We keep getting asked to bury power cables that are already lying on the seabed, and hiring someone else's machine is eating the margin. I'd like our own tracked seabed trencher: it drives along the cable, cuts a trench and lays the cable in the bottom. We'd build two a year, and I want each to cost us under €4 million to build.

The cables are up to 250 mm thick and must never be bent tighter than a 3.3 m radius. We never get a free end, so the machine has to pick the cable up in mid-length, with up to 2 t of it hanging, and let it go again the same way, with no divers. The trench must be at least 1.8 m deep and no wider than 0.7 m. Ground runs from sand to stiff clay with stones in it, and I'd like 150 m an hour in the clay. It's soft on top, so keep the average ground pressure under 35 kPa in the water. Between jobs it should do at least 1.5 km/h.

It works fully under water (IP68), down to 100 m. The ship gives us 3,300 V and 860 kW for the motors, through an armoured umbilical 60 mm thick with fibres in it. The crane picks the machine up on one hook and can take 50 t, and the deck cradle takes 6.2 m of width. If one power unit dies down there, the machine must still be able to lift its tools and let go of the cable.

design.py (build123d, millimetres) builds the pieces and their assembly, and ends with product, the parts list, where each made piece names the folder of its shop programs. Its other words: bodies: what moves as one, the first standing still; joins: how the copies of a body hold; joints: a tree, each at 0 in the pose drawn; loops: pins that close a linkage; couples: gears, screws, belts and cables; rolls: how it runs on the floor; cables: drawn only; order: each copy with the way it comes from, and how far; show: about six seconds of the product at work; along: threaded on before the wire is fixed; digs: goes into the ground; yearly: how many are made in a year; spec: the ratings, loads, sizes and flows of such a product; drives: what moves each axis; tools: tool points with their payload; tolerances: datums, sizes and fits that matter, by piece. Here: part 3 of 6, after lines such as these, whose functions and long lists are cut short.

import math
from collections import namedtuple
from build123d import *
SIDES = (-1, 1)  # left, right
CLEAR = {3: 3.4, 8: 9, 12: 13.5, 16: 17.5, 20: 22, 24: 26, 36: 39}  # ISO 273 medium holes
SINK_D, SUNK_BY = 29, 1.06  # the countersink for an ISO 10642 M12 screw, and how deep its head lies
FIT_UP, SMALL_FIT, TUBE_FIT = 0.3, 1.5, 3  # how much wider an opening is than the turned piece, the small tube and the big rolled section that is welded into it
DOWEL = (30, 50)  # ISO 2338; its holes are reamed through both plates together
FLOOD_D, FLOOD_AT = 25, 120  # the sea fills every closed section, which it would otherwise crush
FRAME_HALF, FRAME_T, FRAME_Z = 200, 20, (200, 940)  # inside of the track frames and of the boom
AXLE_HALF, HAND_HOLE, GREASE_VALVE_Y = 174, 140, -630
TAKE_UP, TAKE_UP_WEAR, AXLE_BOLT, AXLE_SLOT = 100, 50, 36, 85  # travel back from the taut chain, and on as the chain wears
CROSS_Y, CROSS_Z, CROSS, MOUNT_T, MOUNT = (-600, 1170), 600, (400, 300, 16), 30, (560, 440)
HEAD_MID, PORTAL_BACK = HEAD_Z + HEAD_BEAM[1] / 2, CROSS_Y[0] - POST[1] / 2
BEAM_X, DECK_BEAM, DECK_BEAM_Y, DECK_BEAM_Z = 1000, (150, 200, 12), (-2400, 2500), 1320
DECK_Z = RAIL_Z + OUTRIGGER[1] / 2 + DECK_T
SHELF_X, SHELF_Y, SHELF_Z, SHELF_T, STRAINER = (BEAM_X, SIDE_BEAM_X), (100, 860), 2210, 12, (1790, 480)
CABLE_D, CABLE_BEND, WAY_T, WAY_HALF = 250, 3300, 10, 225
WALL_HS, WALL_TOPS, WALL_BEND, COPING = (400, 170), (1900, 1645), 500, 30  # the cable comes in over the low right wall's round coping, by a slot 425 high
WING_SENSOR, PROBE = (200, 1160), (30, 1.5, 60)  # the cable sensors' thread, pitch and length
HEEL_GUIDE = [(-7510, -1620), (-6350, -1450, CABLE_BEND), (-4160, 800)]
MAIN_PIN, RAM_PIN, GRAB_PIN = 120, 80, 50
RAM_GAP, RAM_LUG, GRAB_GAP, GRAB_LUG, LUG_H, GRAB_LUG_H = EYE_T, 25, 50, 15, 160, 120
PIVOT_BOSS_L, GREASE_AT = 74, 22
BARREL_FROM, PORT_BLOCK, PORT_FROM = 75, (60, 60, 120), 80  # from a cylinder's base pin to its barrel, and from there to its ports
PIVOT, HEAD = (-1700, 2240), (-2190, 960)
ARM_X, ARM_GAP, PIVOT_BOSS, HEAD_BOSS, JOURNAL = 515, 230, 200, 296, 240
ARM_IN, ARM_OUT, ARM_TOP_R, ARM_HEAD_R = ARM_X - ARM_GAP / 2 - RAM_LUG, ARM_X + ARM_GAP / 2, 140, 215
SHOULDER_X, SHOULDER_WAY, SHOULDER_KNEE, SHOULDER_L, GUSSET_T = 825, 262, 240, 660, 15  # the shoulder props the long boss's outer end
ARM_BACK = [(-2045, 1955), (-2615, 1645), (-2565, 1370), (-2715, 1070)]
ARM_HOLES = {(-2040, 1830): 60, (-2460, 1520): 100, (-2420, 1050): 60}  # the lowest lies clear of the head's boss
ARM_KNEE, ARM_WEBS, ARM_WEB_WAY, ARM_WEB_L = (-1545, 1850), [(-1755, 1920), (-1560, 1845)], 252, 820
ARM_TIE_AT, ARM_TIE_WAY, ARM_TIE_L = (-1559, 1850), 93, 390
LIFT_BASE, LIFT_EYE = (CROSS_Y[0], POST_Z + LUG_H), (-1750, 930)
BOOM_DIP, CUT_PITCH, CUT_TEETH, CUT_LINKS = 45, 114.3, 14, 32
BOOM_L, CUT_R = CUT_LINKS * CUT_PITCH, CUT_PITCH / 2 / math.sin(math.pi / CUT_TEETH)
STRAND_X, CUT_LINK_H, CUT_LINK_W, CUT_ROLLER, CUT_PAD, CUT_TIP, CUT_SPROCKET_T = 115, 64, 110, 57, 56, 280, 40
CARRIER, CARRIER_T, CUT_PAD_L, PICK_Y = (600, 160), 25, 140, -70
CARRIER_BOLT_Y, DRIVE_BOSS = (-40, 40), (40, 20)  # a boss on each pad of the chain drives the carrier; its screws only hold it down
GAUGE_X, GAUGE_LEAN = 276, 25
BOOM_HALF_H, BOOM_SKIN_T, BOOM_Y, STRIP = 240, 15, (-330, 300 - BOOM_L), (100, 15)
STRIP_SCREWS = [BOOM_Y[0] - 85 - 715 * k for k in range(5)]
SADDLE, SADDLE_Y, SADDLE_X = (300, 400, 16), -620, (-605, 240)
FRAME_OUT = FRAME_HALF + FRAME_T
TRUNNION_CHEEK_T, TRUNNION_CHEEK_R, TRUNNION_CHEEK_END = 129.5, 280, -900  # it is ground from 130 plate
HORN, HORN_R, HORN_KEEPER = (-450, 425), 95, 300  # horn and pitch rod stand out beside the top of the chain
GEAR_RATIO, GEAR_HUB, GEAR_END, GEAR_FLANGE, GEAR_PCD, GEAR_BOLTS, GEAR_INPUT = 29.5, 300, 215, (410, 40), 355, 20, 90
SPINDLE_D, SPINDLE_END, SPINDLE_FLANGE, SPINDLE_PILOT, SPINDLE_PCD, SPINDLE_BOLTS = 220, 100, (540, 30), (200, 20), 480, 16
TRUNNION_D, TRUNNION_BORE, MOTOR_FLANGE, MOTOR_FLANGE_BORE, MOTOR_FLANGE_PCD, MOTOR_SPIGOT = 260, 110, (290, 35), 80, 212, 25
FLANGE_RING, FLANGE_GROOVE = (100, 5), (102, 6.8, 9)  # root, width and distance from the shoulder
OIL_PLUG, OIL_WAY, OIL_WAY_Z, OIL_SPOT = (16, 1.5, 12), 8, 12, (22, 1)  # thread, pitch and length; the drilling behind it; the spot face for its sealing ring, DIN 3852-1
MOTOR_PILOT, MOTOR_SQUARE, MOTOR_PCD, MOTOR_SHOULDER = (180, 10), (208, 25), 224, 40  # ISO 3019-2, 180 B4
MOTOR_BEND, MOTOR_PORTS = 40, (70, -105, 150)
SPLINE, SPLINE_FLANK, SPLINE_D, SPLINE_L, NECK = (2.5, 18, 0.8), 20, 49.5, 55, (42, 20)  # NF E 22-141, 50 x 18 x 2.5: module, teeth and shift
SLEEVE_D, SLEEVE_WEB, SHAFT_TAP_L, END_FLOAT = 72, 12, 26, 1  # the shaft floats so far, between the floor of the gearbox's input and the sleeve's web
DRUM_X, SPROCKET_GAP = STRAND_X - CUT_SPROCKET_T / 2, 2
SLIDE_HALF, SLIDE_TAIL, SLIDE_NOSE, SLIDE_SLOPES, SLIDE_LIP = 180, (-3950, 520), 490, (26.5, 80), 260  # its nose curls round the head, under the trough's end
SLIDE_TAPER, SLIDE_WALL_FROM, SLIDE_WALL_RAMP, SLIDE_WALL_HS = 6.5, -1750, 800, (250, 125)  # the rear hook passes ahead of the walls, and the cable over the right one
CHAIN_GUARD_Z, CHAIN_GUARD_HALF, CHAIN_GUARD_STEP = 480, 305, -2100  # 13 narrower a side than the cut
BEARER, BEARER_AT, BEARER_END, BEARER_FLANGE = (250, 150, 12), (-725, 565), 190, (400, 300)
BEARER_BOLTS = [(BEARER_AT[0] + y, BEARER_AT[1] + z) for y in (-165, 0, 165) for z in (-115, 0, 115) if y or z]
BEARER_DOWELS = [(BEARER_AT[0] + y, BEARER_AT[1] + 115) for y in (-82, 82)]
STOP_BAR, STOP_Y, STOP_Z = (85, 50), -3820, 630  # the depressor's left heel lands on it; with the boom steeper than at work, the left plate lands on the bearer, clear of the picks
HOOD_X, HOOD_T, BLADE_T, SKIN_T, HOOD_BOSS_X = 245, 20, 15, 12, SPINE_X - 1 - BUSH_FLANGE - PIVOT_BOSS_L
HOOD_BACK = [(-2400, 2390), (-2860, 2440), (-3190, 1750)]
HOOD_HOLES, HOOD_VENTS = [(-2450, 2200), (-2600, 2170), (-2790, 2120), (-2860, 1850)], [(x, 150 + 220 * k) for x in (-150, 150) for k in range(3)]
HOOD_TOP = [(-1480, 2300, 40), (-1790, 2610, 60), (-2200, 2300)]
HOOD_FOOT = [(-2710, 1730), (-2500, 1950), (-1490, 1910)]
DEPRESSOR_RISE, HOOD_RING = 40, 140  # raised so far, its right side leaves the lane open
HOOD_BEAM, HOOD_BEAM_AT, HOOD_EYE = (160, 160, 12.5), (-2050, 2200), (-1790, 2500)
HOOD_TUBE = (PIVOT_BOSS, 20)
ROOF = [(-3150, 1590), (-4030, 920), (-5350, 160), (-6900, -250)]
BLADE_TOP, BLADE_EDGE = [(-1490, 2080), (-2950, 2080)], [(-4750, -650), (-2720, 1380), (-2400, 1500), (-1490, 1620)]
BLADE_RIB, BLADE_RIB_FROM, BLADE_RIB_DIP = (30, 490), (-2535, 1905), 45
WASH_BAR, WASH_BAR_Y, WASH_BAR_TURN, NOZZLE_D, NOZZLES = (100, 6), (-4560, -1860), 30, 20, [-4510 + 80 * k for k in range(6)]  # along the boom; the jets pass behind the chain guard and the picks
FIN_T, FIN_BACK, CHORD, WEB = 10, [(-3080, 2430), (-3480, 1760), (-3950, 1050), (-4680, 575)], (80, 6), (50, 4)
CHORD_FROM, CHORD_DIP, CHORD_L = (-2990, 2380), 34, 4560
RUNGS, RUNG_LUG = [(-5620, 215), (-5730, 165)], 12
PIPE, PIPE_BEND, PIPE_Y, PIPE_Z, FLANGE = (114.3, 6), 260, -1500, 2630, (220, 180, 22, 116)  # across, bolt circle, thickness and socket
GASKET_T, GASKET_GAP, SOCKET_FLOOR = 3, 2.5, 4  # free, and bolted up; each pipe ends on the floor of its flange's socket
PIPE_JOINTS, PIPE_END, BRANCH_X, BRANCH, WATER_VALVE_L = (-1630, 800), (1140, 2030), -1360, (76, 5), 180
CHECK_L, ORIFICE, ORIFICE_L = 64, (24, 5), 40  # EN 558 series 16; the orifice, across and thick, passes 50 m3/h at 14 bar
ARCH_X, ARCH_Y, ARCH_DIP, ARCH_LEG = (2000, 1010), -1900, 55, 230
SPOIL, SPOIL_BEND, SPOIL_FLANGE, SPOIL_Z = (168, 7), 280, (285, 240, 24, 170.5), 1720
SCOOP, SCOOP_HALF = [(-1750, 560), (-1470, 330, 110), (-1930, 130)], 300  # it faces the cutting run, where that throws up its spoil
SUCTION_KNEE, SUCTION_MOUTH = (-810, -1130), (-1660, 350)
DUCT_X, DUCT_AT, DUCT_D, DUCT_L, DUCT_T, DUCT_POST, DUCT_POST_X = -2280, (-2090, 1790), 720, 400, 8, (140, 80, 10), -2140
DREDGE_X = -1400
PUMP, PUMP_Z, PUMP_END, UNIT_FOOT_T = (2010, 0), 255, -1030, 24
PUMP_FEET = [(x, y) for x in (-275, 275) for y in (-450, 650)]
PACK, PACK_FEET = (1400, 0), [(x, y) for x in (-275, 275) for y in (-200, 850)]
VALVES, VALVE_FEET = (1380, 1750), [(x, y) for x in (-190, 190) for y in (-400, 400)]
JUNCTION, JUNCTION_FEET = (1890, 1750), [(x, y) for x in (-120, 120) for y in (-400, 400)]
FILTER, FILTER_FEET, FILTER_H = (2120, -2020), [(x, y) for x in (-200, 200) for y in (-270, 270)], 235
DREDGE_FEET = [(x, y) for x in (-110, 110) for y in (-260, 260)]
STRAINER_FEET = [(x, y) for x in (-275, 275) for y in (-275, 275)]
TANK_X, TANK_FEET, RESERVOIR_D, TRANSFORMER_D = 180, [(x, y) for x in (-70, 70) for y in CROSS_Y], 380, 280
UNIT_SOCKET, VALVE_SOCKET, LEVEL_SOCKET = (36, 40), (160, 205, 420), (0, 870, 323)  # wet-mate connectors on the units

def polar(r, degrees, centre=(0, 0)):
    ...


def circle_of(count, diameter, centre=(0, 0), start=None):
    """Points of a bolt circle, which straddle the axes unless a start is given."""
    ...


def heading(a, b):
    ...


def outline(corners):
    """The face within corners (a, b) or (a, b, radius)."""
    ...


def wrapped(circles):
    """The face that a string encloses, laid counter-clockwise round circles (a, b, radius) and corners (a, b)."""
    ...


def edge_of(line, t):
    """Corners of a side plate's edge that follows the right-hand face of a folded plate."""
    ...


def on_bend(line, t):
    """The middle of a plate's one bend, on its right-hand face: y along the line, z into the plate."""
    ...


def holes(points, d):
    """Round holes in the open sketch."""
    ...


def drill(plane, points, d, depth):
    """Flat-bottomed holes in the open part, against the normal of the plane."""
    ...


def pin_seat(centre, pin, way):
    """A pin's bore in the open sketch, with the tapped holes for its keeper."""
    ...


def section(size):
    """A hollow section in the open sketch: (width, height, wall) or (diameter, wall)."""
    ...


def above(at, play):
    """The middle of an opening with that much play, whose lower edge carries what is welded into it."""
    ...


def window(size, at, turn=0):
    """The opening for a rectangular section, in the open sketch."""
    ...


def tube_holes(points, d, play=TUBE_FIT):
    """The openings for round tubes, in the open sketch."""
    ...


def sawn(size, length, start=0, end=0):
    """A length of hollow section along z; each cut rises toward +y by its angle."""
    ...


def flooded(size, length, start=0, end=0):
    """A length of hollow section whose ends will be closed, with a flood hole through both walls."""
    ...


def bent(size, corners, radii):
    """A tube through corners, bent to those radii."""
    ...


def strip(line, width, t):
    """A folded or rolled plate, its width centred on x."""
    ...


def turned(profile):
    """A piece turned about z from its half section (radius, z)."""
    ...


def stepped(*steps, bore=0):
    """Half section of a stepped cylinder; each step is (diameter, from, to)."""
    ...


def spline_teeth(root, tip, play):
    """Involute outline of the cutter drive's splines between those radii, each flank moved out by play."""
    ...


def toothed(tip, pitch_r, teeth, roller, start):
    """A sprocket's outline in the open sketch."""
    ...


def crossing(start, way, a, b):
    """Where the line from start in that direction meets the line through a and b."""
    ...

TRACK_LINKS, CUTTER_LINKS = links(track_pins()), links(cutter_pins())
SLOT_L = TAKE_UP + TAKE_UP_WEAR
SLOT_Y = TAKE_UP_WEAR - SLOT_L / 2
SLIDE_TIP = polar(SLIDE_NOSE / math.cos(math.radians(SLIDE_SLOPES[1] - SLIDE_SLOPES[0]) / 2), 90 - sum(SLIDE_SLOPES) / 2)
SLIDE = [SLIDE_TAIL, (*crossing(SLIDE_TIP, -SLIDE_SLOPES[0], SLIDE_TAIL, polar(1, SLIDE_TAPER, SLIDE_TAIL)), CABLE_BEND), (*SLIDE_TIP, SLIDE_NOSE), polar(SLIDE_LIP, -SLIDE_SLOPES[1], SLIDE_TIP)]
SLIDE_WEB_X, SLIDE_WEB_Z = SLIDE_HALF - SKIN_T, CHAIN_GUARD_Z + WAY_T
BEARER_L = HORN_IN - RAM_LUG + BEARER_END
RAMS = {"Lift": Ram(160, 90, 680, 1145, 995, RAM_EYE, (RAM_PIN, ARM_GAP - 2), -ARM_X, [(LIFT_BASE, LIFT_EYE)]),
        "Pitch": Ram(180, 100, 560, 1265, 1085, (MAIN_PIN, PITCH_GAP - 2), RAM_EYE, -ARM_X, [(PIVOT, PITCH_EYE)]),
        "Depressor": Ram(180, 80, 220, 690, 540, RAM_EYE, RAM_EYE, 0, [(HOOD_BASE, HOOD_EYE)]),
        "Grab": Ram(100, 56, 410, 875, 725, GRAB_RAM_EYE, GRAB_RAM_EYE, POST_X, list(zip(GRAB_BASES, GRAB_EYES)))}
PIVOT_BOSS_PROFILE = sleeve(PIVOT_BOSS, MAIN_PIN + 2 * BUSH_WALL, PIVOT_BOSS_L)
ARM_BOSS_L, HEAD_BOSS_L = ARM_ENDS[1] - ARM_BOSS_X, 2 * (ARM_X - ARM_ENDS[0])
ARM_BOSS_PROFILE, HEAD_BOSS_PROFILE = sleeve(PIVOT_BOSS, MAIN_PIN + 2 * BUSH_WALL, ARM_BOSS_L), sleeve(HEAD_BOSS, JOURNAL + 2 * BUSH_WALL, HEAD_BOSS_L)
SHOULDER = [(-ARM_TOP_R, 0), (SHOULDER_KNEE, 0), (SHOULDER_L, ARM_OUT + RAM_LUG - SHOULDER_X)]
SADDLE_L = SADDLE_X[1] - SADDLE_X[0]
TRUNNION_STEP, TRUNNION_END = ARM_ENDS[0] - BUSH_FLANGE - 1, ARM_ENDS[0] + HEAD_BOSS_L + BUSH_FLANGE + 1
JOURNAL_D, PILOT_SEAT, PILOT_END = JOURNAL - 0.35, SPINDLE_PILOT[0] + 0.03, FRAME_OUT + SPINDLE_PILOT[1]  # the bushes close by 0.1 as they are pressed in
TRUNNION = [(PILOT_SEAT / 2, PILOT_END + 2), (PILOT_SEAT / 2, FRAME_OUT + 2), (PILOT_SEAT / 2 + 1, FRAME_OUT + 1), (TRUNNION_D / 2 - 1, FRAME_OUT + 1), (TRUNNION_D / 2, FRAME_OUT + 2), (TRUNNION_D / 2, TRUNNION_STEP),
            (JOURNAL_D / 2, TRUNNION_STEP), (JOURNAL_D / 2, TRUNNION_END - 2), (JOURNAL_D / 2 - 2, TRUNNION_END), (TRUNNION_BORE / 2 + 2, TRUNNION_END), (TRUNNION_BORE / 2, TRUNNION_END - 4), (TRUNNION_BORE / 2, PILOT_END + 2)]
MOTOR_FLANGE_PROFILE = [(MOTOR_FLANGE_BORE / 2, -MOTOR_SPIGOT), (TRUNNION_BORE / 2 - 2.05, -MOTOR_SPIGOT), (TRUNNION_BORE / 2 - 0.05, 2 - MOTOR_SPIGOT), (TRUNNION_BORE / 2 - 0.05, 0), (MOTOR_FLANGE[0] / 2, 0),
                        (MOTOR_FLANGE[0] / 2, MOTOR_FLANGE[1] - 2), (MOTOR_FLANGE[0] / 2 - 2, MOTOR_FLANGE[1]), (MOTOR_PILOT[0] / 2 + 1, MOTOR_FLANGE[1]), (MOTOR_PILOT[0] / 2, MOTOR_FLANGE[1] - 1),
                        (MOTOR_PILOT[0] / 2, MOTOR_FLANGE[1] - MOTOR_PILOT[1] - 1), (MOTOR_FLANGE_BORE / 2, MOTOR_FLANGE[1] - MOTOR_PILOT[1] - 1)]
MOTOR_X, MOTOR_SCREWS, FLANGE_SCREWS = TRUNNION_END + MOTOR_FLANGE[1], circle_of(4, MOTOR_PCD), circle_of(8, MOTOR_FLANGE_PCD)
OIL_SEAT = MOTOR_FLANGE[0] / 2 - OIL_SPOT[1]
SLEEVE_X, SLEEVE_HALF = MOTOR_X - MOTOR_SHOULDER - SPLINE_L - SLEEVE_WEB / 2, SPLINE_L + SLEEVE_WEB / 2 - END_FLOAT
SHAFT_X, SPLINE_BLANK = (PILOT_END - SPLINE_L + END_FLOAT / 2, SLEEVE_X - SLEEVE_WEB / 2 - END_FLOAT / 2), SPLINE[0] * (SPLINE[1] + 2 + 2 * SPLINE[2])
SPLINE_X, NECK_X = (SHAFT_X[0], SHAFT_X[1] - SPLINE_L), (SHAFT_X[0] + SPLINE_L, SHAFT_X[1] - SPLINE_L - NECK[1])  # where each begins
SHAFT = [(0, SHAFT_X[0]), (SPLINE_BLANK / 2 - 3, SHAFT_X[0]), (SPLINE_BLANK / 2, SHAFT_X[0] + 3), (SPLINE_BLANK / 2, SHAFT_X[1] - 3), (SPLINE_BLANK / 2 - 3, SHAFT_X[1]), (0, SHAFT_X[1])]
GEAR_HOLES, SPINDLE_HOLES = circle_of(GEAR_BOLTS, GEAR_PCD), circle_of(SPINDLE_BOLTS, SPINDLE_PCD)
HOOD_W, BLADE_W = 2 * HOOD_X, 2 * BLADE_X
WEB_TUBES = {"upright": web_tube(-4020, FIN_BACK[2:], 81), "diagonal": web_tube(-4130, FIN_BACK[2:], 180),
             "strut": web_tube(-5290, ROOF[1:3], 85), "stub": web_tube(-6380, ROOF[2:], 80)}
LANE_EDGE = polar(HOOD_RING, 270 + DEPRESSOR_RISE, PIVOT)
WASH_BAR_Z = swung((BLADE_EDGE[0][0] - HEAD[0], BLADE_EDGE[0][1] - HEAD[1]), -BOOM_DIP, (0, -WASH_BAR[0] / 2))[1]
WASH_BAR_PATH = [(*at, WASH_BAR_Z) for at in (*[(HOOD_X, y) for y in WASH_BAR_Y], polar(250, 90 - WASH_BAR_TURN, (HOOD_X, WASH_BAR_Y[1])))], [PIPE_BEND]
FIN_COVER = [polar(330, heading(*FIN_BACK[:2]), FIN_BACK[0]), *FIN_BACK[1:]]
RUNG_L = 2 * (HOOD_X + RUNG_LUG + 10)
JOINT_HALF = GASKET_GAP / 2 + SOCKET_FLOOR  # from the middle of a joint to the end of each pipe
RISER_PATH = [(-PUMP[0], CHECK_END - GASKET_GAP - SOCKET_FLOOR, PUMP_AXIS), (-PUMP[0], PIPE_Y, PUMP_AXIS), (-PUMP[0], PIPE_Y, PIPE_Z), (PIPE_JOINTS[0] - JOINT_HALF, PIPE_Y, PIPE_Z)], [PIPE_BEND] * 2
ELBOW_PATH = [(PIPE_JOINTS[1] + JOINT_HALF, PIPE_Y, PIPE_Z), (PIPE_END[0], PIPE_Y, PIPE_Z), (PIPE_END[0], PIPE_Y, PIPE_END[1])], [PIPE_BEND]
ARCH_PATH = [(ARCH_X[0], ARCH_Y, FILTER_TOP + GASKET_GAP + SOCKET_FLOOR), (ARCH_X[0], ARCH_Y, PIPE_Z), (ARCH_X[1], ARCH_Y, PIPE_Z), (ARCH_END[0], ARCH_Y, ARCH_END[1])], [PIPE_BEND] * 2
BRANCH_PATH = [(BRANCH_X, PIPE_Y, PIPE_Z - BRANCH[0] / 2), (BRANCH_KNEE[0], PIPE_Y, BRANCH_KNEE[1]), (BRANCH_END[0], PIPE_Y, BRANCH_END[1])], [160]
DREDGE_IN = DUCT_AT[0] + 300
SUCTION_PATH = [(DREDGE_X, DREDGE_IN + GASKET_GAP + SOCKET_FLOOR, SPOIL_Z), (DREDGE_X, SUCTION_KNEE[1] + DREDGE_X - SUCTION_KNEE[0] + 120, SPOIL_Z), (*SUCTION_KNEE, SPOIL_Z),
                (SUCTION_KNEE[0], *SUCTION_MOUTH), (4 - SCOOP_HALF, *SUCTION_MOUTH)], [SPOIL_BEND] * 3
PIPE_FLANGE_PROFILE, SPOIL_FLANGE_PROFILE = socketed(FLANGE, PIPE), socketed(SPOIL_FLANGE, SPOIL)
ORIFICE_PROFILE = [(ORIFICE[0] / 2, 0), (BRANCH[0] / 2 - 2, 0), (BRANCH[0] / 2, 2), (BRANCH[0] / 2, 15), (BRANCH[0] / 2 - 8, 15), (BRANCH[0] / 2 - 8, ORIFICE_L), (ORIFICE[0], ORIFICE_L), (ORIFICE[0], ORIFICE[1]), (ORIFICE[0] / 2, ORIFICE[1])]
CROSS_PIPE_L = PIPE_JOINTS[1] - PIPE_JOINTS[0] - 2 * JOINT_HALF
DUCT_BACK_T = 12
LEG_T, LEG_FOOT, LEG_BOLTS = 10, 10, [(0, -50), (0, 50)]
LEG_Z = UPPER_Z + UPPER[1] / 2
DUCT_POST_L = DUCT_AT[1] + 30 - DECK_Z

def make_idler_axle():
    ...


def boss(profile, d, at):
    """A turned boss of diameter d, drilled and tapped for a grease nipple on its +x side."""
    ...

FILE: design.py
def barrel(kind):
    """A cylinder's barrel along z from its base pin, with gland and ports."""
    ram = RAMS[kind]
    (pin, width), end, d = ram.base_eye, ram.end, ram.bore + 25
    start = pin / 2 + BARREL_FROM
    with BuildPart() as part:
        add(turned(stepped((d, start, end - 70), (d + 6, end - 70, end))))
        with Locations((0, 0, start / 2 + 5)):
            Box(width, pin + 20, start + 10)
        with Locations(Rot(0, 90, 0)):
            Cylinder(pin / 2 + 30, width)
            Cylinder(pin / 2 + 0.02, width, mode=Mode.SUBTRACT)
        with Locations((0, d / 2, start + PORT_FROM)):
            Box(*PORT_BLOCK)
        with Locations((0, d / 2, end - 110)):
            Box(40, 50, 40)
        with Locations((0, d / 2 + 12, start + PORT_FROM)):
            Cylinder(10, end - start - PORT_FROM - 110, align=(Align.CENTER, Align.CENTER, Align.MIN))
        drill(Plane.XY.offset(end), [(0, 0)], ram.rod + 0.2, end - start - 30)
    return part.part


def piston_rod(kind):
    """A cylinder's rod along -z from its eye."""
    ram = RAMS[kind]
    (pin, width), neck = ram.rod_eye, min(ram.shut - ram.end - 10, 180)
    with BuildPart() as part:  # the neck behind its eye passes between the plates of a fork
        add(turned(stepped((ram.rod, ram.base_eye[0] / 2 + BARREL_FROM + 30 - ram.shut, -neck), (min(ram.rod, width) - 2, -neck, 0))))
        with Locations(Rot(0, 90, 0)):
            Cylinder(pin / 2 + 28, width)
            Cylinder(pin / 2 + 0.02, width, mode=Mode.SUBTRACT)
    return part.part


def make_lift_barrel():
    return barrel("Lift")


def make_lift_rod():
    return piston_rod("Lift")


def make_pitch_barrel():
    return barrel("Pitch")


def make_pitch_rod():
    return piston_rod("Pitch")


def make_depressor_barrel():
    return barrel("Depressor")


def make_depressor_rod():
    return piston_rod("Depressor")


def make_grab_barrel():
    return barrel("Grab")


def make_grab_rod():
    return piston_rod("Grab")


# Tool arm


def arm_plate(back):
    """What both plates of the arm share, in the open sketch."""
    add(wrapped([(*PIVOT, ARM_TOP_R), *back, (*HEAD, ARM_HEAD_R), (*LIFT_EYE, 110), (*ARM_KNEE, 30)]))
    holes([PIVOT], PIVOT_BOSS + FIT_UP)
    holes([HEAD], HEAD_BOSS + FIT_UP)
    pin_seat(LIFT_EYE, RAM_PIN, 300)


def make_arm_outer_plate():
    with BuildPart() as plate:
        with BuildSketch(Plane.YZ):
            arm_plate(ARM_BACK)
            for at, d in ARM_HOLES.items():
                holes([at], d)
        extrude(amount=RAM_LUG)
    return plate.part


def make_arm_inner_plate():
    with BuildPart() as plate:
        with BuildSketch(Plane.YZ):
            arm_plate([])
        extrude(amount=RAM_LUG)
    return plate.part


def arm_web(length):
    with BuildPart() as plate:
        Box(ARM_GAP, SKIN_T, length, align=(Align.CENTER, Align.CENTER, Align.MIN))
    return plate.part


def make_arm_web():
    return arm_web(ARM_WEB_L)  # two of them close the arm to a box


def make_arm_tie():
    return arm_web(ARM_TIE_L)  # it carries the front web on up to the pivot


def make_pivot_boss():
    return boss(PIVOT_BOSS_PROFILE, PIVOT_BOSS, GREASE_AT)


def make_arm_boss():
    return boss(ARM_BOSS_PROFILE, PIVOT_BOSS, ARM_BOSS_L / 2)


def make_arm_shoulder():
    with BuildPart() as plate:  # y down the arm, z outward
        add(strip(SHOULDER, 2 * ARM_TOP_R, RAM_LUG))
        with BuildSketch():
            Rectangle(2 * ARM_TOP_R, ARM_TOP_R, align=(Align.CENTER, Align.MAX))
            holes([(0, 0)], 2 * ARM_TOP_R)
            Circle((PIVOT_BOSS + FIT_UP) / 2)
        extrude(amount=RAM_LUG, mode=Mode.SUBTRACT)
    return plate.part


def make_shoulder_gusset():
    _, knee, toe = edge_of(SHOULDER, RAM_LUG)
    tip = polar(30, heading(toe, knee), toe)
    with BuildPart() as plate:
        with BuildSketch(Plane.YZ):
            add(outline([(0, toe[1]), (tip[0], toe[1]), tip, knee, (0, 0)]))
        extrude(amount=GUSSET_T)
    return plate.part


def make_head_boss():
    return boss(HEAD_BOSS_PROFILE, HEAD_BOSS, HEAD_BOSS_L / 2)


# Cutter


def make_boom_side():
    with BuildPart() as plate:
        with BuildSketch(Plane.YZ):
            add(wrapped([(BOOM_Y[0] + 30, -BOOM_HALF_H), (BOOM_Y[0] + 30, BOOM_HALF_H), (-BOOM_L, 0, BOOM_HALF_H)]))
            window(SADDLE, (SADDLE_Y, 0), 90)
            with Locations((-BOOM_L - SLOT_Y, 0)):
                SlotCenterToCenter(SLOT_L, AXLE_SLOT, mode=Mode.SUBTRACT)
            holes([(-1250 - 500 * k, 0) for k in range(3)], 200)  # flood holes
            holes([(-BOOM_L - GREASE_VALVE_Y, 0)], HAND_HOLE)  # for the take-up's grease gun
        extrude(amount=FRAME_T)
    return plate.part


def make_boom_skin():
    with BuildPart() as plate:
        with BuildSketch():
            with Locations((0, sum(BOOM_Y) / 2)):
                Rectangle(2 * FRAME_HALF, BOOM_Y[0] - BOOM_Y[1])
            holes([(way * STRAND_X, y) for way in SIDES for y in STRIP_SCREWS], 12)
        extrude(amount=BOOM_SKIN_T)
    return plate.part


def make_wear_strip():
    with BuildPart() as bar:
        with BuildSketch():
            with Locations((0, sum(BOOM_Y) / 2)):
                RectangleRounded(STRIP[0], BOOM_Y[0] - BOOM_Y[1], 20)
        extrude(amount=STRIP[1])
        with Locations(*[(0, y, STRIP[1]) for y in STRIP_SCREWS]):
            CounterSinkHole(CLEAR[12] / 2, SINK_D / 2, counter_sink_angle=90)
    return bar.part


def make_boom_saddle():
    return sawn(SADDLE, SADDLE_L)  # its ends stay open to the sea


def make_trunnion_cheek():
    half = SADDLE[0] / 2 + 50
    with BuildPart() as plate:  # its inner face is ground and tapped after welding, true to the trunnion
        with BuildSketch(Plane.YZ):
            add(wrapped([(TRUNNION_CHEEK_END + 30, half, 30), (TRUNNION_CHEEK_END + 30, -half, 30), (0, 0, TRUNNION_CHEEK_R)]))
            holes([(0, 0)], TRUNNION_D + FIT_UP)
            window(SADDLE, (SADDLE_Y, 0), 90)
        extrude(amount=TRUNNION_CHEEK_T)
        drill(Plane.YZ.offset(TRUNNION_CHEEK_T), SPINDLE_HOLES, 20, 45)
    return plate.part


def horn():
    """A plate round the saddle with the horn for the pitch cylinder and the slide, in the open sketch."""
    y, z = SADDLE[1] / 2 + 20, SADDLE[0] / 2 + 20
    add(wrapped([(SADDLE_Y - y, -z, 40), (SADDLE_Y + y, -z, 40), (*HORN, HORN_R), (*BEARER_BOLTS[-1], 40), (*BEARER_BOLTS[2], 40), (*BEARER_BOLTS[0], 40)]))
    window(SADDLE, (SADDLE_Y, 0), 90)
    pin_seat(HORN, RAM_PIN, HORN_KEEPER)


def make_horn_plate():
    with BuildPart() as plate:
        with BuildSketch(Plane.YZ):
            horn()
            holes([BEARER_AT], FLOOD_D)
        extrude(amount=RAM_LUG)
    return plate.part


def make_slide_horn():
    with BuildPart() as plate:
        with BuildSketch(Plane.YZ):
            horn()
            holes(BEARER_BOLTS, 24)
            holes(BEARER_DOWELS, DOWEL[0])
        extrude(amount=RAM_LUG)
    return plate.part


def make_horn_tie():
    return sawn(BEARER, RAM_GAP)  # it carries the slide's bearer on into the outer horn


def make_trunnion():
    with BuildPart() as trunnion:
        add(turned(TRUNNION))
        drill(Plane.XY.offset(TRUNNION_END), FLANGE_SCREWS, 12, 36)
    return trunnion.part


def ring_groove(bore, groove, way=1):
    """An O-ring's groove in the spigot of the open part, which points that way along z."""
    with BuildSketch(Plane.XY.offset(way * groove[2])) as ring:
        section((bore, (bore - groove[0]) / 2))
    extrude(ring.sketch, amount=way * groove[1], mode=Mode.SUBTRACT)


def make_motor_flange():
    with BuildPart() as flange:  # it keeps the boom in the arm's bushes, and takes the motor: ISO 3019-2, 180 B4
        add(turned(MOTOR_FLANGE_PROFILE))
        ring_groove(TRUNNION_BORE, FLANGE_GROOVE, -1)
        drill(Plane.XY.offset(MOTOR_FLANGE[1]), MOTOR_SCREWS, 16, MOTOR_FLANGE[1])
        with Locations(*spots(FLANGE_SCREWS, MOTOR_FLANGE[1])):
            CounterSinkHole(CLEAR[12] / 2, SINK_D / 2, counter_sink_angle=90)
        for way in SIDES:  # the compensator's hose above, the drain plug below
            port = Plane((0, way * OIL_SEAT, OIL_WAY_Z), z_dir=(0, way, 0))
            drill(port.offset(2 * OIL_SPOT[1]), [(0, 0)], OIL_SPOT[0], 2 * OIL_SPOT[1])
            drill(port, [(0, 0)], OIL_PLUG[0], OIL_PLUG[2] + 6)
            drill(port, [(0, 0)], OIL_WAY, OIL_SEAT)
    return flange.part


def o_ring(bore, cord):
    with BuildPart() as ring:
        Torus((bore + cord) / 2, cord / 2)
    return ring.part


def make_flange_ring():
    return o_ring(*FLANGE_RING)


def make_oil_plug():
    with BuildPart() as plug:
        add(turned(stepped((OIL_PLUG[0], -OIL_PLUG[2], 0), (21, 0, 3))))
        with BuildSketch(Plane.XY.offset(3)):
            RegularPolygon(4, 6, major_radius=False)
        extrude(amount=-7.5, mode=Mode.SUBTRACT)
    return plug.part


def cut_spline(start):
    """The teeth on a shaft along z, in the open part."""
    module, teeth, shift = SPLINE
    with BuildSketch(Plane.XY.offset(start)) as gaps:
        Circle(SPLINE_D)
        add(spline_teeth(module * (teeth / 2 + shift - 1.25), SPLINE_D / 2 + 0.5, -0.025) & Circle(SPLINE_D / 2, mode=Mode.PRIVATE), mode=Mode.SUBTRACT)
    extrude(gaps.sketch, amount=SPLINE_L, mode=Mode.SUBTRACT)


def cut_spline_hub(start, depth):
    """The splined bore of a hub along z, in the open part."""
    with BuildSketch(Plane.XY.offset(start)) as bore:
        add(spline_teeth(SPLINE_D / 2 - 0.9 * SPLINE[0], SPLINE_D / 2 + 0.4, 0.02))
    extrude(bore.sketch, amount=depth, mode=Mode.SUBTRACT)


def make_head_shaft():
    with BuildPart() as shaft:  # z toward the motor; it carries torque only
        add(turned(SHAFT))
        for neck, start in zip(NECK_X, SPLINE_X):
            with BuildSketch(Plane.XY.offset(neck)):
                section((2 * SPLINE_D, SPLINE_D - NECK[0] / 2))
            extrude(amount=NECK[1], mode=Mode.SUBTRACT)
            cut_spline(start)
    return shaft.part


def make_shaft_sleeve():
    with BuildPart() as coupling:  # its web is screwed to the end of the motor's shaft
        add(turned(stepped((SLEEVE_D, -SLEEVE_HALF, SLEEVE_HALF))))
        for way in SIDES:
            cut_spline_hub(way * SLEEVE_WEB / 2, way * SPLINE_L)
        with Locations(Pos(0, 0, -SLEEVE_WEB / 2) * FLIP):
            CounterSinkHole(CLEAR[12] / 2, SINK_D / 2, SLEEVE_WEB + 1, counter_sink_angle=90)
    return coupling.part


def make_gearbox_case():
    face = FRAME_OUT - SPINDLE_FLANGE[1]
    with BuildPart() as case:  # z toward the motor
        add(turned(stepped((SPINDLE_D, -SPINDLE_END, face), (SPINDLE_FLANGE[0], face, FRAME_OUT), (SPINDLE_PILOT[0] - 0.05, FRAME_OUT, PILOT_END), bore=GEAR_INPUT + 0.2)))
        drill(Plane.XY.offset(FRAME_OUT), SPINDLE_HOLES, CLEAR[20], SPINDLE_FLANGE[1])
    return case.part

def make_gearbox_hub():
    face, seal = DRUM_X + CUT_SPROCKET_T, FRAME_OUT - SPINDLE_FLANGE[1] - 1
    with BuildPart() as hub:
        add(turned(stepped((GEAR_HUB - 60, -GEAR_END, 25 - GEAR_END), (GEAR_HUB - 0.1, 25 - GEAR_END, face), (GEAR_FLANGE[0], face, face + GEAR_FLANGE[1]), (GEAR_HUB + 20, face + GEAR_FLANGE[1], seal))))
        drill(Plane.XY.offset(seal), [(0, 0)], SPINDLE_D + 0.2, seal + SPINDLE_END + 1)
        drill(Plane.XY.offset(face + GEAR_FLANGE[1]), GEAR_HOLES, 20, GEAR_FLANGE[1])
    return hub.part


def make_gearbox_input():
    with BuildPart() as shaft:  # NF E 22-141 50 x 18 x 2.5
        add(turned(stepped((GEAR_INPUT, -SPINDLE_END, PILOT_END - END_FLOAT))))
        cut_spline_hub(PILOT_END - SPLINE_L, SPLINE_L)
    return shaft.part


def make_head_drum():
    with BuildPart() as ring:  # it spaces the sprockets on the gearbox's hub
        with BuildSketch():
            Circle(GEAR_FLANGE[0] / 2)
            holes([(0, 0)], GEAR_HUB)
            holes(GEAR_HOLES, CLEAR[20])
        extrude(amount=DRUM_X, both=True)
    return ring.part


def make_cutter_sprocket():
    with BuildPart() as sprocket:  # half a ring, which is changed with the gearbox in place
        with BuildSketch():
            toothed(CUT_TIP, CUT_R, CUT_TEETH, CUT_ROLLER, 90)
            holes([(0, 0)], GEAR_HUB + SPROCKET_GAP)
            holes(GEAR_HOLES, CLEAR[20])
            split(bisect_by=Plane.YZ.offset(SPROCKET_GAP / 2))
        extrude(amount=CUT_SPROCKET_T)
    return sprocket.part


def make_cutter_motor():
    (square, t), knee = MOTOR_SQUARE, Pos(0, 0, 72) * Rot(0, MOTOR_BEND, 0)
    with BuildPart() as case:  # z outward from its flange
        add(turned(stepped((MOTOR_PILOT[0] - 0.05, -MOTOR_PILOT[1], 0), (170, 0, 125))))
        with BuildSketch():
            RectangleRounded(square, square, 24)
        extrude(amount=t)
        with Locations(knee):
            Cylinder(74, 100, align=(Align.CENTER, Align.CENTER, Align.MIN))
        with Locations(knee * Pos(0, 0, 100)):
            Box(150, 150, 55, align=(Align.CENTER, Align.CENTER, Align.MIN))
        with Locations(MOTOR_PORTS):
            Box(190, 50, 80, align=(Align.CENTER, Align.MIN, Align.CENTER))
        drill(Plane.XY.offset(250), MOTOR_SCREWS, 30, 250 - t)
        drill(Plane.XY.offset(t), MOTOR_SCREWS, CLEAR[16], t)
        drill(Plane.XY.offset(70), [(0, 0)], 60.2, 70 + MOTOR_PILOT[1])
    return case.part


def make_cutter_motor_shaft():
    with BuildPart() as shaft:  # NF E 22-141 50 x 18 x 2.5
        add(turned(stepped((SPLINE_BLANK, -MOTOR_SHOULDER - SPLINE_L, -MOTOR_SHOULDER), (60, -MOTOR_SHOULDER, 69.8))))
        cut_spline(-MOTOR_SHOULDER - SPLINE_L)
        drill(Plane.XY.offset(SHAFT_TAP_L - MOTOR_SHOULDER - SPLINE_L), [(0, 0)], 12, SHAFT_TAP_L)
    return shaft.part


def make_nose_axle():
    return make_idler_axle()


def make_nose_wheel():
    tread, inner = 2 * (CUT_R * math.cos(math.pi / CUT_TEETH) - CUT_LINK_H / 2 - 0.1), STRAND_X - CUT_LINK_W / 2 - 1
    with BuildPart() as wheel:
        add(turned(stepped((tread, 3 - AXLE_HALF, -inner), (tread + 54, -inner, inner), (tread, inner, AXLE_HALF - 3), bore=70.2)))
        for way in SIDES:
            drill(Plane((0, 0, way * AXLE_HALF), z_dir=(0, 0, way)), [(0, 0)], 130, AXLE_HALF - 150)
    return wheel.part


def make_cutter_chain():
    half, outer, plate = CUT_PITCH / 2, CUT_LINK_W / 2, 16
    with BuildPart() as inner_link:
        with BuildSketch(Plane.YZ.offset(outer - 2 * plate - 1)):
            SlotCenterToCenter(CUT_PITCH, CUT_LINK_H)
        extrude(amount=plate)
        mirror(about=Plane.YZ)
        with Locations(*[Pos(0, y, 0) * Rot(0, 90, 0) for y in (-half, half)]):
            Cylinder(CUT_ROLLER / 2, 2 * (outer - 2 * plate))
            Cylinder(16.65, CUT_LINK_W + 1)
    with BuildPart() as outer_link:
        with BuildSketch(Plane.YZ.offset(outer - plate)):
            add(wrapped([(-half, 0, CUT_LINK_H / 2), (-CUT_PAD_L / 2, -CUT_PAD), (CUT_PAD_L / 2, -CUT_PAD), (half, 0, CUT_LINK_H / 2)]))
        extrude(amount=plate)
        mirror(about=Plane.YZ)
        with Locations((0, 0, -CUT_PAD)):
            Box(CUT_LINK_W, CUT_PAD_L, 22, align=(Align.CENTER, Align.CENTER, Align.MIN))
            Cylinder(DRIVE_BOSS[0] / 2 - 0.1, DRIVE_BOSS[1], align=(Align.CENTER, Align.CENTER, Align.MAX))
        drill(Plane.XY.offset(22 - CUT_PAD), [(0, y) for y in CARRIER_BOLT_Y], 24, 22)
    with BuildPart() as chain:
        add([at * (inner_link.part if k % 2 else outer_link.part) for k, at in enumerate(CUTTER_LINKS)])
    return chain.part


def make_pick_carrier():
    with BuildPart() as plate:
        with BuildSketch():
            RectangleRounded(*CARRIER, 12)
            holes([(way * STRAND_X, y) for way in SIDES for y in CARRIER_BOLT_Y], CLEAR[24])
            holes([(way * STRAND_X, 0) for way in SIDES], DRIVE_BOSS[0])
        extrude(amount=CARRIER_T)
    return plate.part


def pick(lean):
    """A pick in its holder, which stands under z = 0; it cuts toward +y, and leans toward +x."""
    with BuildPart() as part:
        with BuildSketch(Plane.YZ):
            add(outline([(0, 0), (85, 0), (85, -22), (45, -62), (0, -25)]))
        extrude(amount=22, both=True)
        with Locations(Pos(0, 58, -35) * Rot(-135, 0, 0) * Rot(0, lean, 0)):
            Cone(20, 4, 90, align=(Align.CENTER, Align.CENTER, Align.MIN))
    return part.part


def make_pick():
    return pick(0)


def make_left_gauge_pick():
    return pick(-GAUGE_LEAN)


def make_right_gauge_pick():
    return pick(GAUGE_LEAN)


def make_cable_slide():
    return strip(SLIDE, 2 * SLIDE_HALF, WAY_T)


def make_slide_web():
    with BuildPart() as plate:
        with BuildSketch(Plane.YZ):
            add(outline([*SLIDE[:2], SLIDE_TIP, (SLIDE_TIP[0], 0), (SLIDE_TAIL[0], 0)]))
            split(bisect_by=Plane.YZ, keep=Keep.BOTTOM)
            split(bisect_by=Plane.XZ.offset(-SLIDE_WEB_Z), keep=Keep.BOTTOM)
            with Locations((BEARER_AT[0], SLIDE_WEB_Z)):
                RectangleRounded(BEARER[0] + TUBE_FIT, 2 * BEARER[1] + FIT_UP, 2 * BEARER[2], mode=Mode.SUBTRACT)
        extrude(amount=SKIN_T)
    return plate.part


def slide_wall(height):
    """A wall on the slide's straight tail, y along that; its front is a ramp."""
    length = (SLIDE_WALL_FROM - SLIDE_TAIL[0]) / math.cos(math.radians(SLIDE_TAPER))
    with BuildPart() as plate:
        with BuildSketch(Plane.YZ):
            add(outline([(0, 0), (length, 0), (length, 10), (length - SLIDE_WALL_RAMP, height, WALL_BEND), (0, height, 100)]))
        extrude(amount=SKIN_T)
    return plate.part


def make_slide_left_wall():
    return slide_wall(SLIDE_WALL_HS[0])


def make_slide_right_wall():
    return slide_wall(SLIDE_WALL_HS[1])


def make_chain_guard():
    edge, end = -SLIDE_HALF - WAY_T, SLIDE_TAIL[0]
    with BuildPart() as plate:  # full width on the cable's side, and on both where the cable trails over the nose
        with BuildSketch():
            add(outline([(CHAIN_GUARD_HALF, 0, 100), (edge, 0), (edge, CHAIN_GUARD_STEP), (-CHAIN_GUARD_HALF, CHAIN_GUARD_STEP - 300), (-CHAIN_GUARD_HALF, end, 100), (CHAIN_GUARD_HALF, end, 100)]))
        extrude(amount=WAY_T)
    return plate.part


def make_slide_bearer():
    return sawn(BEARER, BEARER_L)


def make_bearer_flange():
    with BuildPart() as flange:
        with BuildSketch(Plane.YZ):
            with Locations(BEARER_AT):
                RectangleRounded(*BEARER_FLANGE, 35)
            holes(BEARER_BOLTS, CLEAR[24])
            holes(BEARER_DOWELS, DOWEL[0])
        extrude(amount=RAM_LUG)
    return flange.part


def make_stop_bar():
    with BuildPart() as block:  # it stands on the guard, against the slide's left side and wall
        Box(*STOP_BAR, STOP_Z - SLIDE_WEB_Z, align=(Align.MAX, Align.CENTER, Align.MIN))
    return block.part


# Hood and depressor


def hood_side(foot):
    with BuildPart() as plate:
        with BuildSketch(Plane.YZ):
            add(outline([*HOOD_TOP, *edge_of(HOOD_BACK, SKIN_T), *foot]))
            holes([PIVOT], PIVOT_BOSS + FIT_UP)
            holes(HOOD_HOLES, 45)
        extrude(amount=HOOD_T)
    return plate.part


def lane_meets(a, b):
    """Where the line through two points meets the lane's ceiling, as the raised depressor has it."""
    return crossing(LANE_EDGE, DEPRESSOR_RISE, a, b)


def make_hood_left_side():
    return hood_side(HOOD_FOOT)


def make_hood_right_side():
    return hood_side([*HOOD_FOOT[:2], lane_meets(*HOOD_FOOT[1:]), lane_meets(HOOD_FOOT[-1], HOOD_TOP[0])])


def make_hood_back():
    with BuildPart() as plate:
        add(strip(HOOD_BACK, HOOD_W, SKIN_T))
        drill(Plane(Pos(0, *HOOD_BACK[2]) * Rot(heading(HOOD_BACK[2], HOOD_BACK[1]), 0, 0)), HOOD_VENTS, FLOOD_D, SKIN_T)
    return plate.part


def make_hood_beam():
    return flooded(HOOD_BEAM, HOOD_W)


def make_hood_tube():
    return flooded(HOOD_TUBE, 2 * HOOD_BOSS_X)


def make_hood_lug():
    (y, z), half = HOOD_BEAM_AT, HOOD_BEAM[0] / 2
    with BuildPart() as lug:
        with BuildSketch(Plane.YZ):
            add(wrapped([(y - half, z + half, 30), (y - half, z - half, 30), (*PIVOT, PIVOT_BOSS / 2 + 30), (*HOOD_EYE, 85)]))
            tube_holes([PIVOT], HOOD_TUBE[0])
            window(HOOD_BEAM, HOOD_BEAM_AT)
            pin_seat(HOOD_EYE, RAM_PIN, 225)
        extrude(amount=RAM_LUG)
    return lug.part


def depressor_plate(front):
    with BuildPart() as plate:
        with BuildSketch(Plane.YZ):
            add(outline([BLADE_TOP[1], *edge_of(ROOF[:3], SKIN_T), *BLADE_EDGE[:2], *front]))
        extrude(amount=BLADE_T)
    return plate.part


def make_depressor_left_plate():
    return depressor_plate([*BLADE_EDGE[2:], BLADE_TOP[0]])


def make_depressor_rib():
    with BuildPart() as bar:  # it stiffens the left plate's front edge from the hood's foot
        Box(HOOD_T, BLADE_RIB[1], BLADE_RIB[0], align=(Align.MAX, Align.MIN, Align.CENTER))
    return bar.part


def make_depressor_right_plate():
    return depressor_plate([lane_meets(*BLADE_EDGE[1:3]), lane_meets(*BLADE_TOP)])


def make_depressor_heel():
    with BuildPart() as plate:
        with BuildSketch(Plane.YZ):
            add(outline([*ROOF[2:], (-7520, -1500, 200), (-7520, -2020, 60), (-6000, -1900, 300), BLADE_EDGE[0]]))
            holes([(-6100, -650), (-6650, -1050)], 460)  # flood holes
        extrude(amount=BLADE_T)
    return plate.part


def make_depressor_roof():
    return strip(ROOF, BLADE_W, SKIN_T)


def make_heel_guide():
    with BuildPart() as plate:
        add(strip(HEEL_GUIDE, BLADE_W, WAY_T))
        drill(Plane(on_bend(HEEL_GUIDE, WAY_T)).offset(2 * WAY_T), [(0, 0)], PROBE[0], 3 * WAY_T)
    return plate.part


def make_wash_bar():
    with BuildPart() as tube:  # its jets flush the trench's floor behind the nose, just before the cable lands there
        add(bent(WASH_BAR, *WASH_BAR_PATH))
        drill(Plane.XY.offset(WASH_BAR_Z), [(HOOD_X, y) for y in NOZZLES], NOZZLE_D, WASH_BAR[0])
    return tube.part


def make_wash_bar_plug():
    with BuildPart() as disc:
        Cylinder(WASH_BAR[0] / 2, 6, align=(Align.CENTER, Align.CENTER, Align.MAX))
    return disc.part


def make_fin_plate():
    toe = crossing(FIN_BACK[-1], 270, *ROOF[1:3])
    with BuildPart() as plate:
        with BuildSketch(Plane.YZ):
            add(outline([polar(40, heading(*HOOD_BACK[1:]), HOOD_BACK[1]), *edge_of(FIN_BACK, FIN_T), toe, (*ROOF[1], 3 * SKIN_T), crossing(HOOD_BACK[2], 270, *ROOF[:2]), HOOD_BACK[2]]))
        extrude(amount=FIN_T)
    return plate.part


def make_fin_cover():
    return strip(FIN_COVER, CHORD[0], FIN_T)


def make_truss_chord():
    return sawn(CHORD, CHORD_L)


def coped(kind):
    """A truss tube, bevelled at its foot and notched to the chord."""
    _, way, length, bevel = WEB_TUBES[kind]
    with BuildPart() as tube:
        add(sawn(WEB, length, bevel))
        with Locations(Pos(0, 0, length) * Rot(CHORD_DIP - way, 0, 0)):
            Cylinder(CHORD[0] / 2, 600, mode=Mode.SUBTRACT)
    return tube.part


def make_truss_upright():
    return coped("upright")


def make_truss_diagonal():
    return coped("diagonal")


def make_truss_strut():
    return coped("strut")


def make_truss_stub():
    return coped("stub")


def make_rung_lug():
    with BuildPart() as lug:
        with BuildSketch(Plane.YZ):
            add(wrapped([(*RUNGS[0], 55), (*RUNGS[1], 55), (-5700, 10, 30), (-5590, 60, 30)]))
            tube_holes(RUNGS, WEB[0], SMALL_FIT)
        extrude(amount=RUNG_LUG)
    return lug.part


def make_rung():
    return sawn(WEB, RUNG_L)


# Water and spoil


def make_riser():
    return bent(PIPE, *RISER_PATH)


def make_cross_pipe():
    with BuildPart() as pipe:
        add(sawn(PIPE, CROSS_PIPE_L))
        drill(Plane((0, -PIPE[0] / 2, BRANCH_X - PIPE_JOINTS[0] - JOINT_HALF), x_dir=(1, 0, 0), z_dir=(0, -1, 0)), [above((0, 0), SMALL_FIT)], BRANCH[0] + SMALL_FIT, PIPE[0] / 2)
    return pipe.part


def make_pipe_elbow():
    return bent(PIPE, *ELBOW_PATH)


def make_pipe_arch():
    return bent(PIPE, *ARCH_PATH)


def make_branch_pipe():
    return bent(BRANCH, *BRANCH_PATH)


def make_suction_pipe():
    return bent(SPOIL, *SUCTION_PATH)


def make_spoil_scoop():
    return strip(SCOOP, 2 * SCOOP_HALF, WAY_T)


def scoop_plate(inlet):
    """A side of the scoop, which reaches forward to the rear cross beam."""
    (top_y, top_z), _, (lip_y, lip_z) = SCOOP
    flat = CROSS[1] / 2 - 2 * CROSS[2]
    with BuildPart() as plate:
        with BuildSketch(Plane.YZ):
            add(wrapped([(top_y, top_z, 25), (lip_y, lip_z, 25), (PORTAL_BACK, CROSS_Z - flat), (PORTAL_BACK, CROSS_Z + flat)]))
            if inlet:
                holes([SUCTION_MOUTH], SPOIL[0] + TUBE_FIT)
        extrude(amount=SKIN_T)
    return plate.part


def make_scoop_left_plate():
    return scoop_plate(True)


def make_scoop_right_plate():
    return scoop_plate(False)


def pipe_flange(profile, size, d):
    with BuildPart() as flange:
        add(turned(profile))
        drill(Plane.XY.offset(size[2]), circle_of(8, size[1]), d, size[2])
    return flange.part


def gasket(size, bore, d):
    with BuildPart() as ring:
        with BuildSketch():
            Circle(size[0] / 2)
            holes([(0, 0)], bore)
            holes(circle_of(8, size[1]), d)
        extrude(amount=GASKET_T)
    return ring.part


def make_pipe_flange():
    return pipe_flange(PIPE_FLANGE_PROFILE, FLANGE, CLEAR[16])  # EN 1092-1 DN100 PN16


def make_pipe_gasket():
    return gasket(FLANGE, PIPE[0], CLEAR[16])


def make_check_valve():
    with BuildPart() as valve:  # its two flaps are not drawn
        add(turned(stepped((FLANGE[0], 0, CHECK_L), bore=PIPE[0] - 2 * PIPE[1])))
        drill(Plane.XY.offset(CHECK_L), circle_of(8, FLANGE[1]), CLEAR[16], CHECK_L)
    return valve.part


def make_flush_orifice():
    return turned(ORIFICE_PROFILE)  # its tail takes the hose to the dredge pump


def make_spoil_flange():
    return pipe_flange(SPOIL_FLANGE_PROFILE, SPOIL_FLANGE, CLEAR[20])  # EN 1092-1 DN150 PN16


def make_spoil_gasket():
    return gasket(SPOIL_FLANGE, SPOIL[0], CLEAR[20])


def make_pipe_leg():
    with BuildPart() as plate:
        with BuildSketch(Plane.YZ):
            add(outline([(-35, LEG_Z + LEG_FOOT), (35, LEG_Z + LEG_FOOT), (45, PIPE_Z - 45), (-45, PIPE_Z - 45)]))
            holes([(0, PIPE_Z)], PIPE[0])
        extrude(amount=LEG_T / 2, both=True)
    return plate.part


def make_leg_foot():
    with BuildPart() as plate:
        with BuildSketch():
            RectangleRounded(80, 140, 12)
            holes(LEG_BOLTS, CLEAR[12])
        extrude(amount=LEG_FOOT)
    return plate.part


def make_elbow_bracket():
    reach = PIPE_END[0] - BEAM_X
    with BuildPart() as plate:
        with BuildSketch():
            add(wrapped([(-25, 60, 15), (-25, -60, 15), (reach, 0, 85)]))
            holes(LEG_BOLTS, CLEAR[12])
            tube_holes([(reach, 0)], PIPE[0], SMALL_FIT)
        extrude(amount=LEG_FOOT)
    return plate.part


def make_duct():
    with BuildPart() as shell:
        with BuildSketch():
            section((DUCT_D, DUCT_T))
        extrude(amount=DUCT_L)
    return shell.part


def make_duct_back():
    with BuildPart() as disc:
        with BuildSketch():
            Circle(DUCT_D / 2)
            holes([(0, SPOIL_Z - DUCT_AT[1])], 264)
        extrude(amount=DUCT_BACK_T)
    return disc.part


def make_duct_post():
    width, depth, wall = DUCT_POST
    with BuildPart() as channel:  # its back lies against the duct
        with BuildSketch():
            Rectangle(width, depth, align=(Align.CENTER, Align.MIN))
            with Locations((0, wall)):
                Rectangle(width - 2 * wall, depth, align=(Align.CENTER, Align.MIN), mode=Mode.SUBTRACT)
        extrude(amount=DUCT_POST_L)
    return channel.part


# Bought units


def add_feet(points, d, size=70, t=UNIT_FOOT_T):
    """Bars that join each pair of foot bolts across x, in the open part."""
    for y in sorted({y for _, y in points}):
        with Locations((0, y, 0)):
            Box(2 * max(x for x, _ in points) + size, size, t, align=(Align.CENTER, Align.CENTER, Align.MIN))
    drill(Plane.XY.offset(t), points, CLEAR[d], t)


def lying(profile, z):
    """A turned body along y, its axis at that height."""
    return Pos(0, 0, z) * Rot(-90, 0, 0) * turned(profile)


def add_saddles(points, width, height):
    with Locations(*[(0, y, 0) for y in sorted({y for _, y in points})]):
        Box(width, 50, height, align=(Align.CENTER, Align.CENTER, Align.MIN))


def add_sockets(*points):
    with Locations(*points):
        Cylinder(UNIT_SOCKET[0] / 2, UNIT_SOCKET[1], align=(Align.CENTER, Align.CENTER, Align.MIN))


def make_water_pump():
    with BuildPart() as pump:
        add(lying(stepped((FLANGE[0], PUMP_END, PUMP_END + 25), (150, PUMP_END + 25, -950), (280, -950, -640), (340, -640, -600), (280, -600, -520), (490, -520, -470), (450, -470, -60), (490, -60, 0),
                          (460, 0, 720), (490, 720, 780), (380, 780, 900), (160, 900, 960)), PUMP_Z))
        add_saddles(PUMP_FEET, 300, 120)
        add_feet(PUMP_FEET, 16)
        with Locations((0, STRAINER[1], PUMP_Z)):
            Cylinder(90, 250, align=(Align.CENTER, Align.CENTER, Align.MIN))
        drill(Plane.XY.offset(PUMP_Z + 250), [(0, STRAINER[1])], 150, 280)
        outlet = Plane((0, PUMP_END, PUMP_Z), x_dir=(1, 0, 0), z_dir=(0, -1, 0))
        drill(outlet, [(0, 0)], 100, STRAINER[1] - PUMP_END)
        drill(outlet, circle_of(8, FLANGE[1]), 16, 25)
    return pump.part


def make_power_pack():
    with BuildPart() as pack:
        add(lying(stepped((200, -980, -760), (280, -760, -420), (380, -420, -300), (480, -300, -250), (450, -250, 900), (480, 900, 950), (300, 950, 1020), (60, 1020, 1070)), PUMP_Z - 5))
        add_saddles(PACK_FEET, 300, 120)
        add_feet(PACK_FEET, 16)
        with Locations((0, -600, PUMP_Z + 130)):
            Box(160, 220, 80)
    return pack.part


def tank(size, feet, lid=20):
    """An oil-filled box with a lid flange and foot bars, in the open part."""
    Box(*size, align=(Align.CENTER, Align.CENTER, Align.MIN))
    fillet(edges().filter_by(Axis.Z), 25)
    with Locations((0, 0, size[2] - lid)):
        Box(size[0] + 30, size[1] + 30, lid, align=(Align.CENTER, Align.CENTER, Align.MIN))
    add_feet(feet, 16, size=2 * (feet[-1][1] - size[1] / 2) + 10)


def make_valve_tank():
    with BuildPart() as box:
        tank((460, 700, 420), VALVE_FEET)
        with Locations((0, 150, 420)):
            Cylinder(90, 130, align=(Align.CENTER, Align.CENTER, Align.MIN))  # compensator
        with Locations(Pos(0, 350, 300) * Rot(-90, 0, 0)):
            add(turned(stepped((90, 0, 70), bore=43)))  # hot stab
        add_sockets(*[(way * VALVE_SOCKET[0], *VALVE_SOCKET[1:]) for way in SIDES])
    return box.part


def make_junction_box():
    with BuildPart() as box:
        tank((340, 700, 380), JUNCTION_FEET)
    return box.part


def make_water_filter():
    x, y = ARCH_X[0] - FILTER[0], ARCH_Y - FILTER[1]
    with BuildPart() as box:
        tank((500, 460, FILTER_H), FILTER_FEET, lid=12)
        with Locations(*[(100 * k, -230, 0) for k in (-1, 0, 1)]):
            Box(12, 30, FILTER_H, align=(Align.CENTER, Align.CENTER, Align.MIN))
        with Locations((x, y, FILTER_H)):
            add(turned(stepped((150, 0, 35), (FLANGE[0], 35, 60))))
        top = Plane((x, y, FILTER_H + 60))
        drill(top, [(0, 0)], 100, 200)
        drill(top, circle_of(8, FLANGE[1]), 16, 25)
        drill(Plane((x, 230, 130), z_dir=(0, 1, 0)), [(0, 0)], 100, 150)
        drill(Plane((-250, y, 130), z_dir=(-1, 0, 0)), [(0, 0)], 100, 150)
    return box.part


def make_strainer():
    with BuildPart() as drum:
        add(turned(stepped((680, 0, 30), (650, 30, 105), (680, 105, 125), (650, 125, 200), (680, 200, 230))))
        with Locations(Rot(0, 0, 45), Rot(0, 0, -45)):
            Box(2 * math.hypot(*STRAINER_FEET[0]) + 50, 60, 12, align=(Align.CENTER, Align.CENTER, Align.MIN))
        drill(Plane.XY.offset(12), STRAINER_FEET, CLEAR[12], 12)
        drill(Plane.XY.offset(150), [(0, PUMP[0] - STRAINER[0])], 150, 150)
    return drum.part


def make_dredge_pump():
    z, out = SPOIL_Z - DECK_Z, DUCT_X + DUCT_L - 40 - DREDGE_X
    with BuildPart() as pump:
        with Locations(Pos(0, 0, z) * Rot(0, 90, 0)):
            add(turned(stepped((260, out, -330), (320, -330, -290), (260, -290, -190), (400, -190, -150), (460, -150, 110), (400, 110, 150), (200, 150, 260))))
        add(lying(stepped((200, 0, 275), (SPOIL_FLANGE[0], 275, DREDGE_IN - DUCT_AT[0])), z))
        Box(220, 480, 150, align=(Align.CENTER, Align.CENTER, Align.MIN))
        add_feet(DREDGE_FEET, 16)
        inlet = Plane((0, DREDGE_IN - DUCT_AT[0], z), x_dir=(1, 0, 0), z_dir=(0, 1, 0))
        drill(inlet, [(0, 0)], SPOIL[0], 320)
        drill(inlet, circle_of(8, SPOIL_FLANGE[1]), 20, 25)
        drill(Plane((out, 0, z), z_dir=(-1, 0, 0)), [(0, 0)], 230, 100 - out)
    return pump.part


def make_water_valve():
    with BuildPart() as valve:
        add(turned(stepped((BRANCH[0], 0, 30), (120, 30, WATER_VALVE_L - 30), (BRANCH[0], WATER_VALVE_L - 30, WATER_VALVE_L), bore=BRANCH[0] - 2 * BRANCH[1])))
        with Locations(Pos(0, -55, 90) * Rot(90, 0, 0)):
            Cylinder(45, 110, align=(Align.CENTER, Align.CENTER, Align.MIN))
    return valve.part


def long_tank(d, profile):
    """A vessel that lies across both cross beams."""
    with BuildPart() as vessel:
        add(lying(profile, d / 2 + 15))
        with Locations((0, sum(CROSS_Y) / 2, 0)):
            Box(80, CROSS_Y[1] - CROSS_Y[0], 45, align=(Align.CENTER, Align.CENTER, Align.MIN))
        add_feet(TANK_FEET, 16)
    return vessel.part


def make_reservoir():
    with BuildPart() as vessel:
        add(long_tank(RESERVOIR_D, stepped((260, -400, -360), (RESERVOIR_D, -360, 740), (RESERVOIR_D + 20, 740, 780), (240, 780, 1000))))
        add_sockets(LEVEL_SOCKET)
    return vessel.part
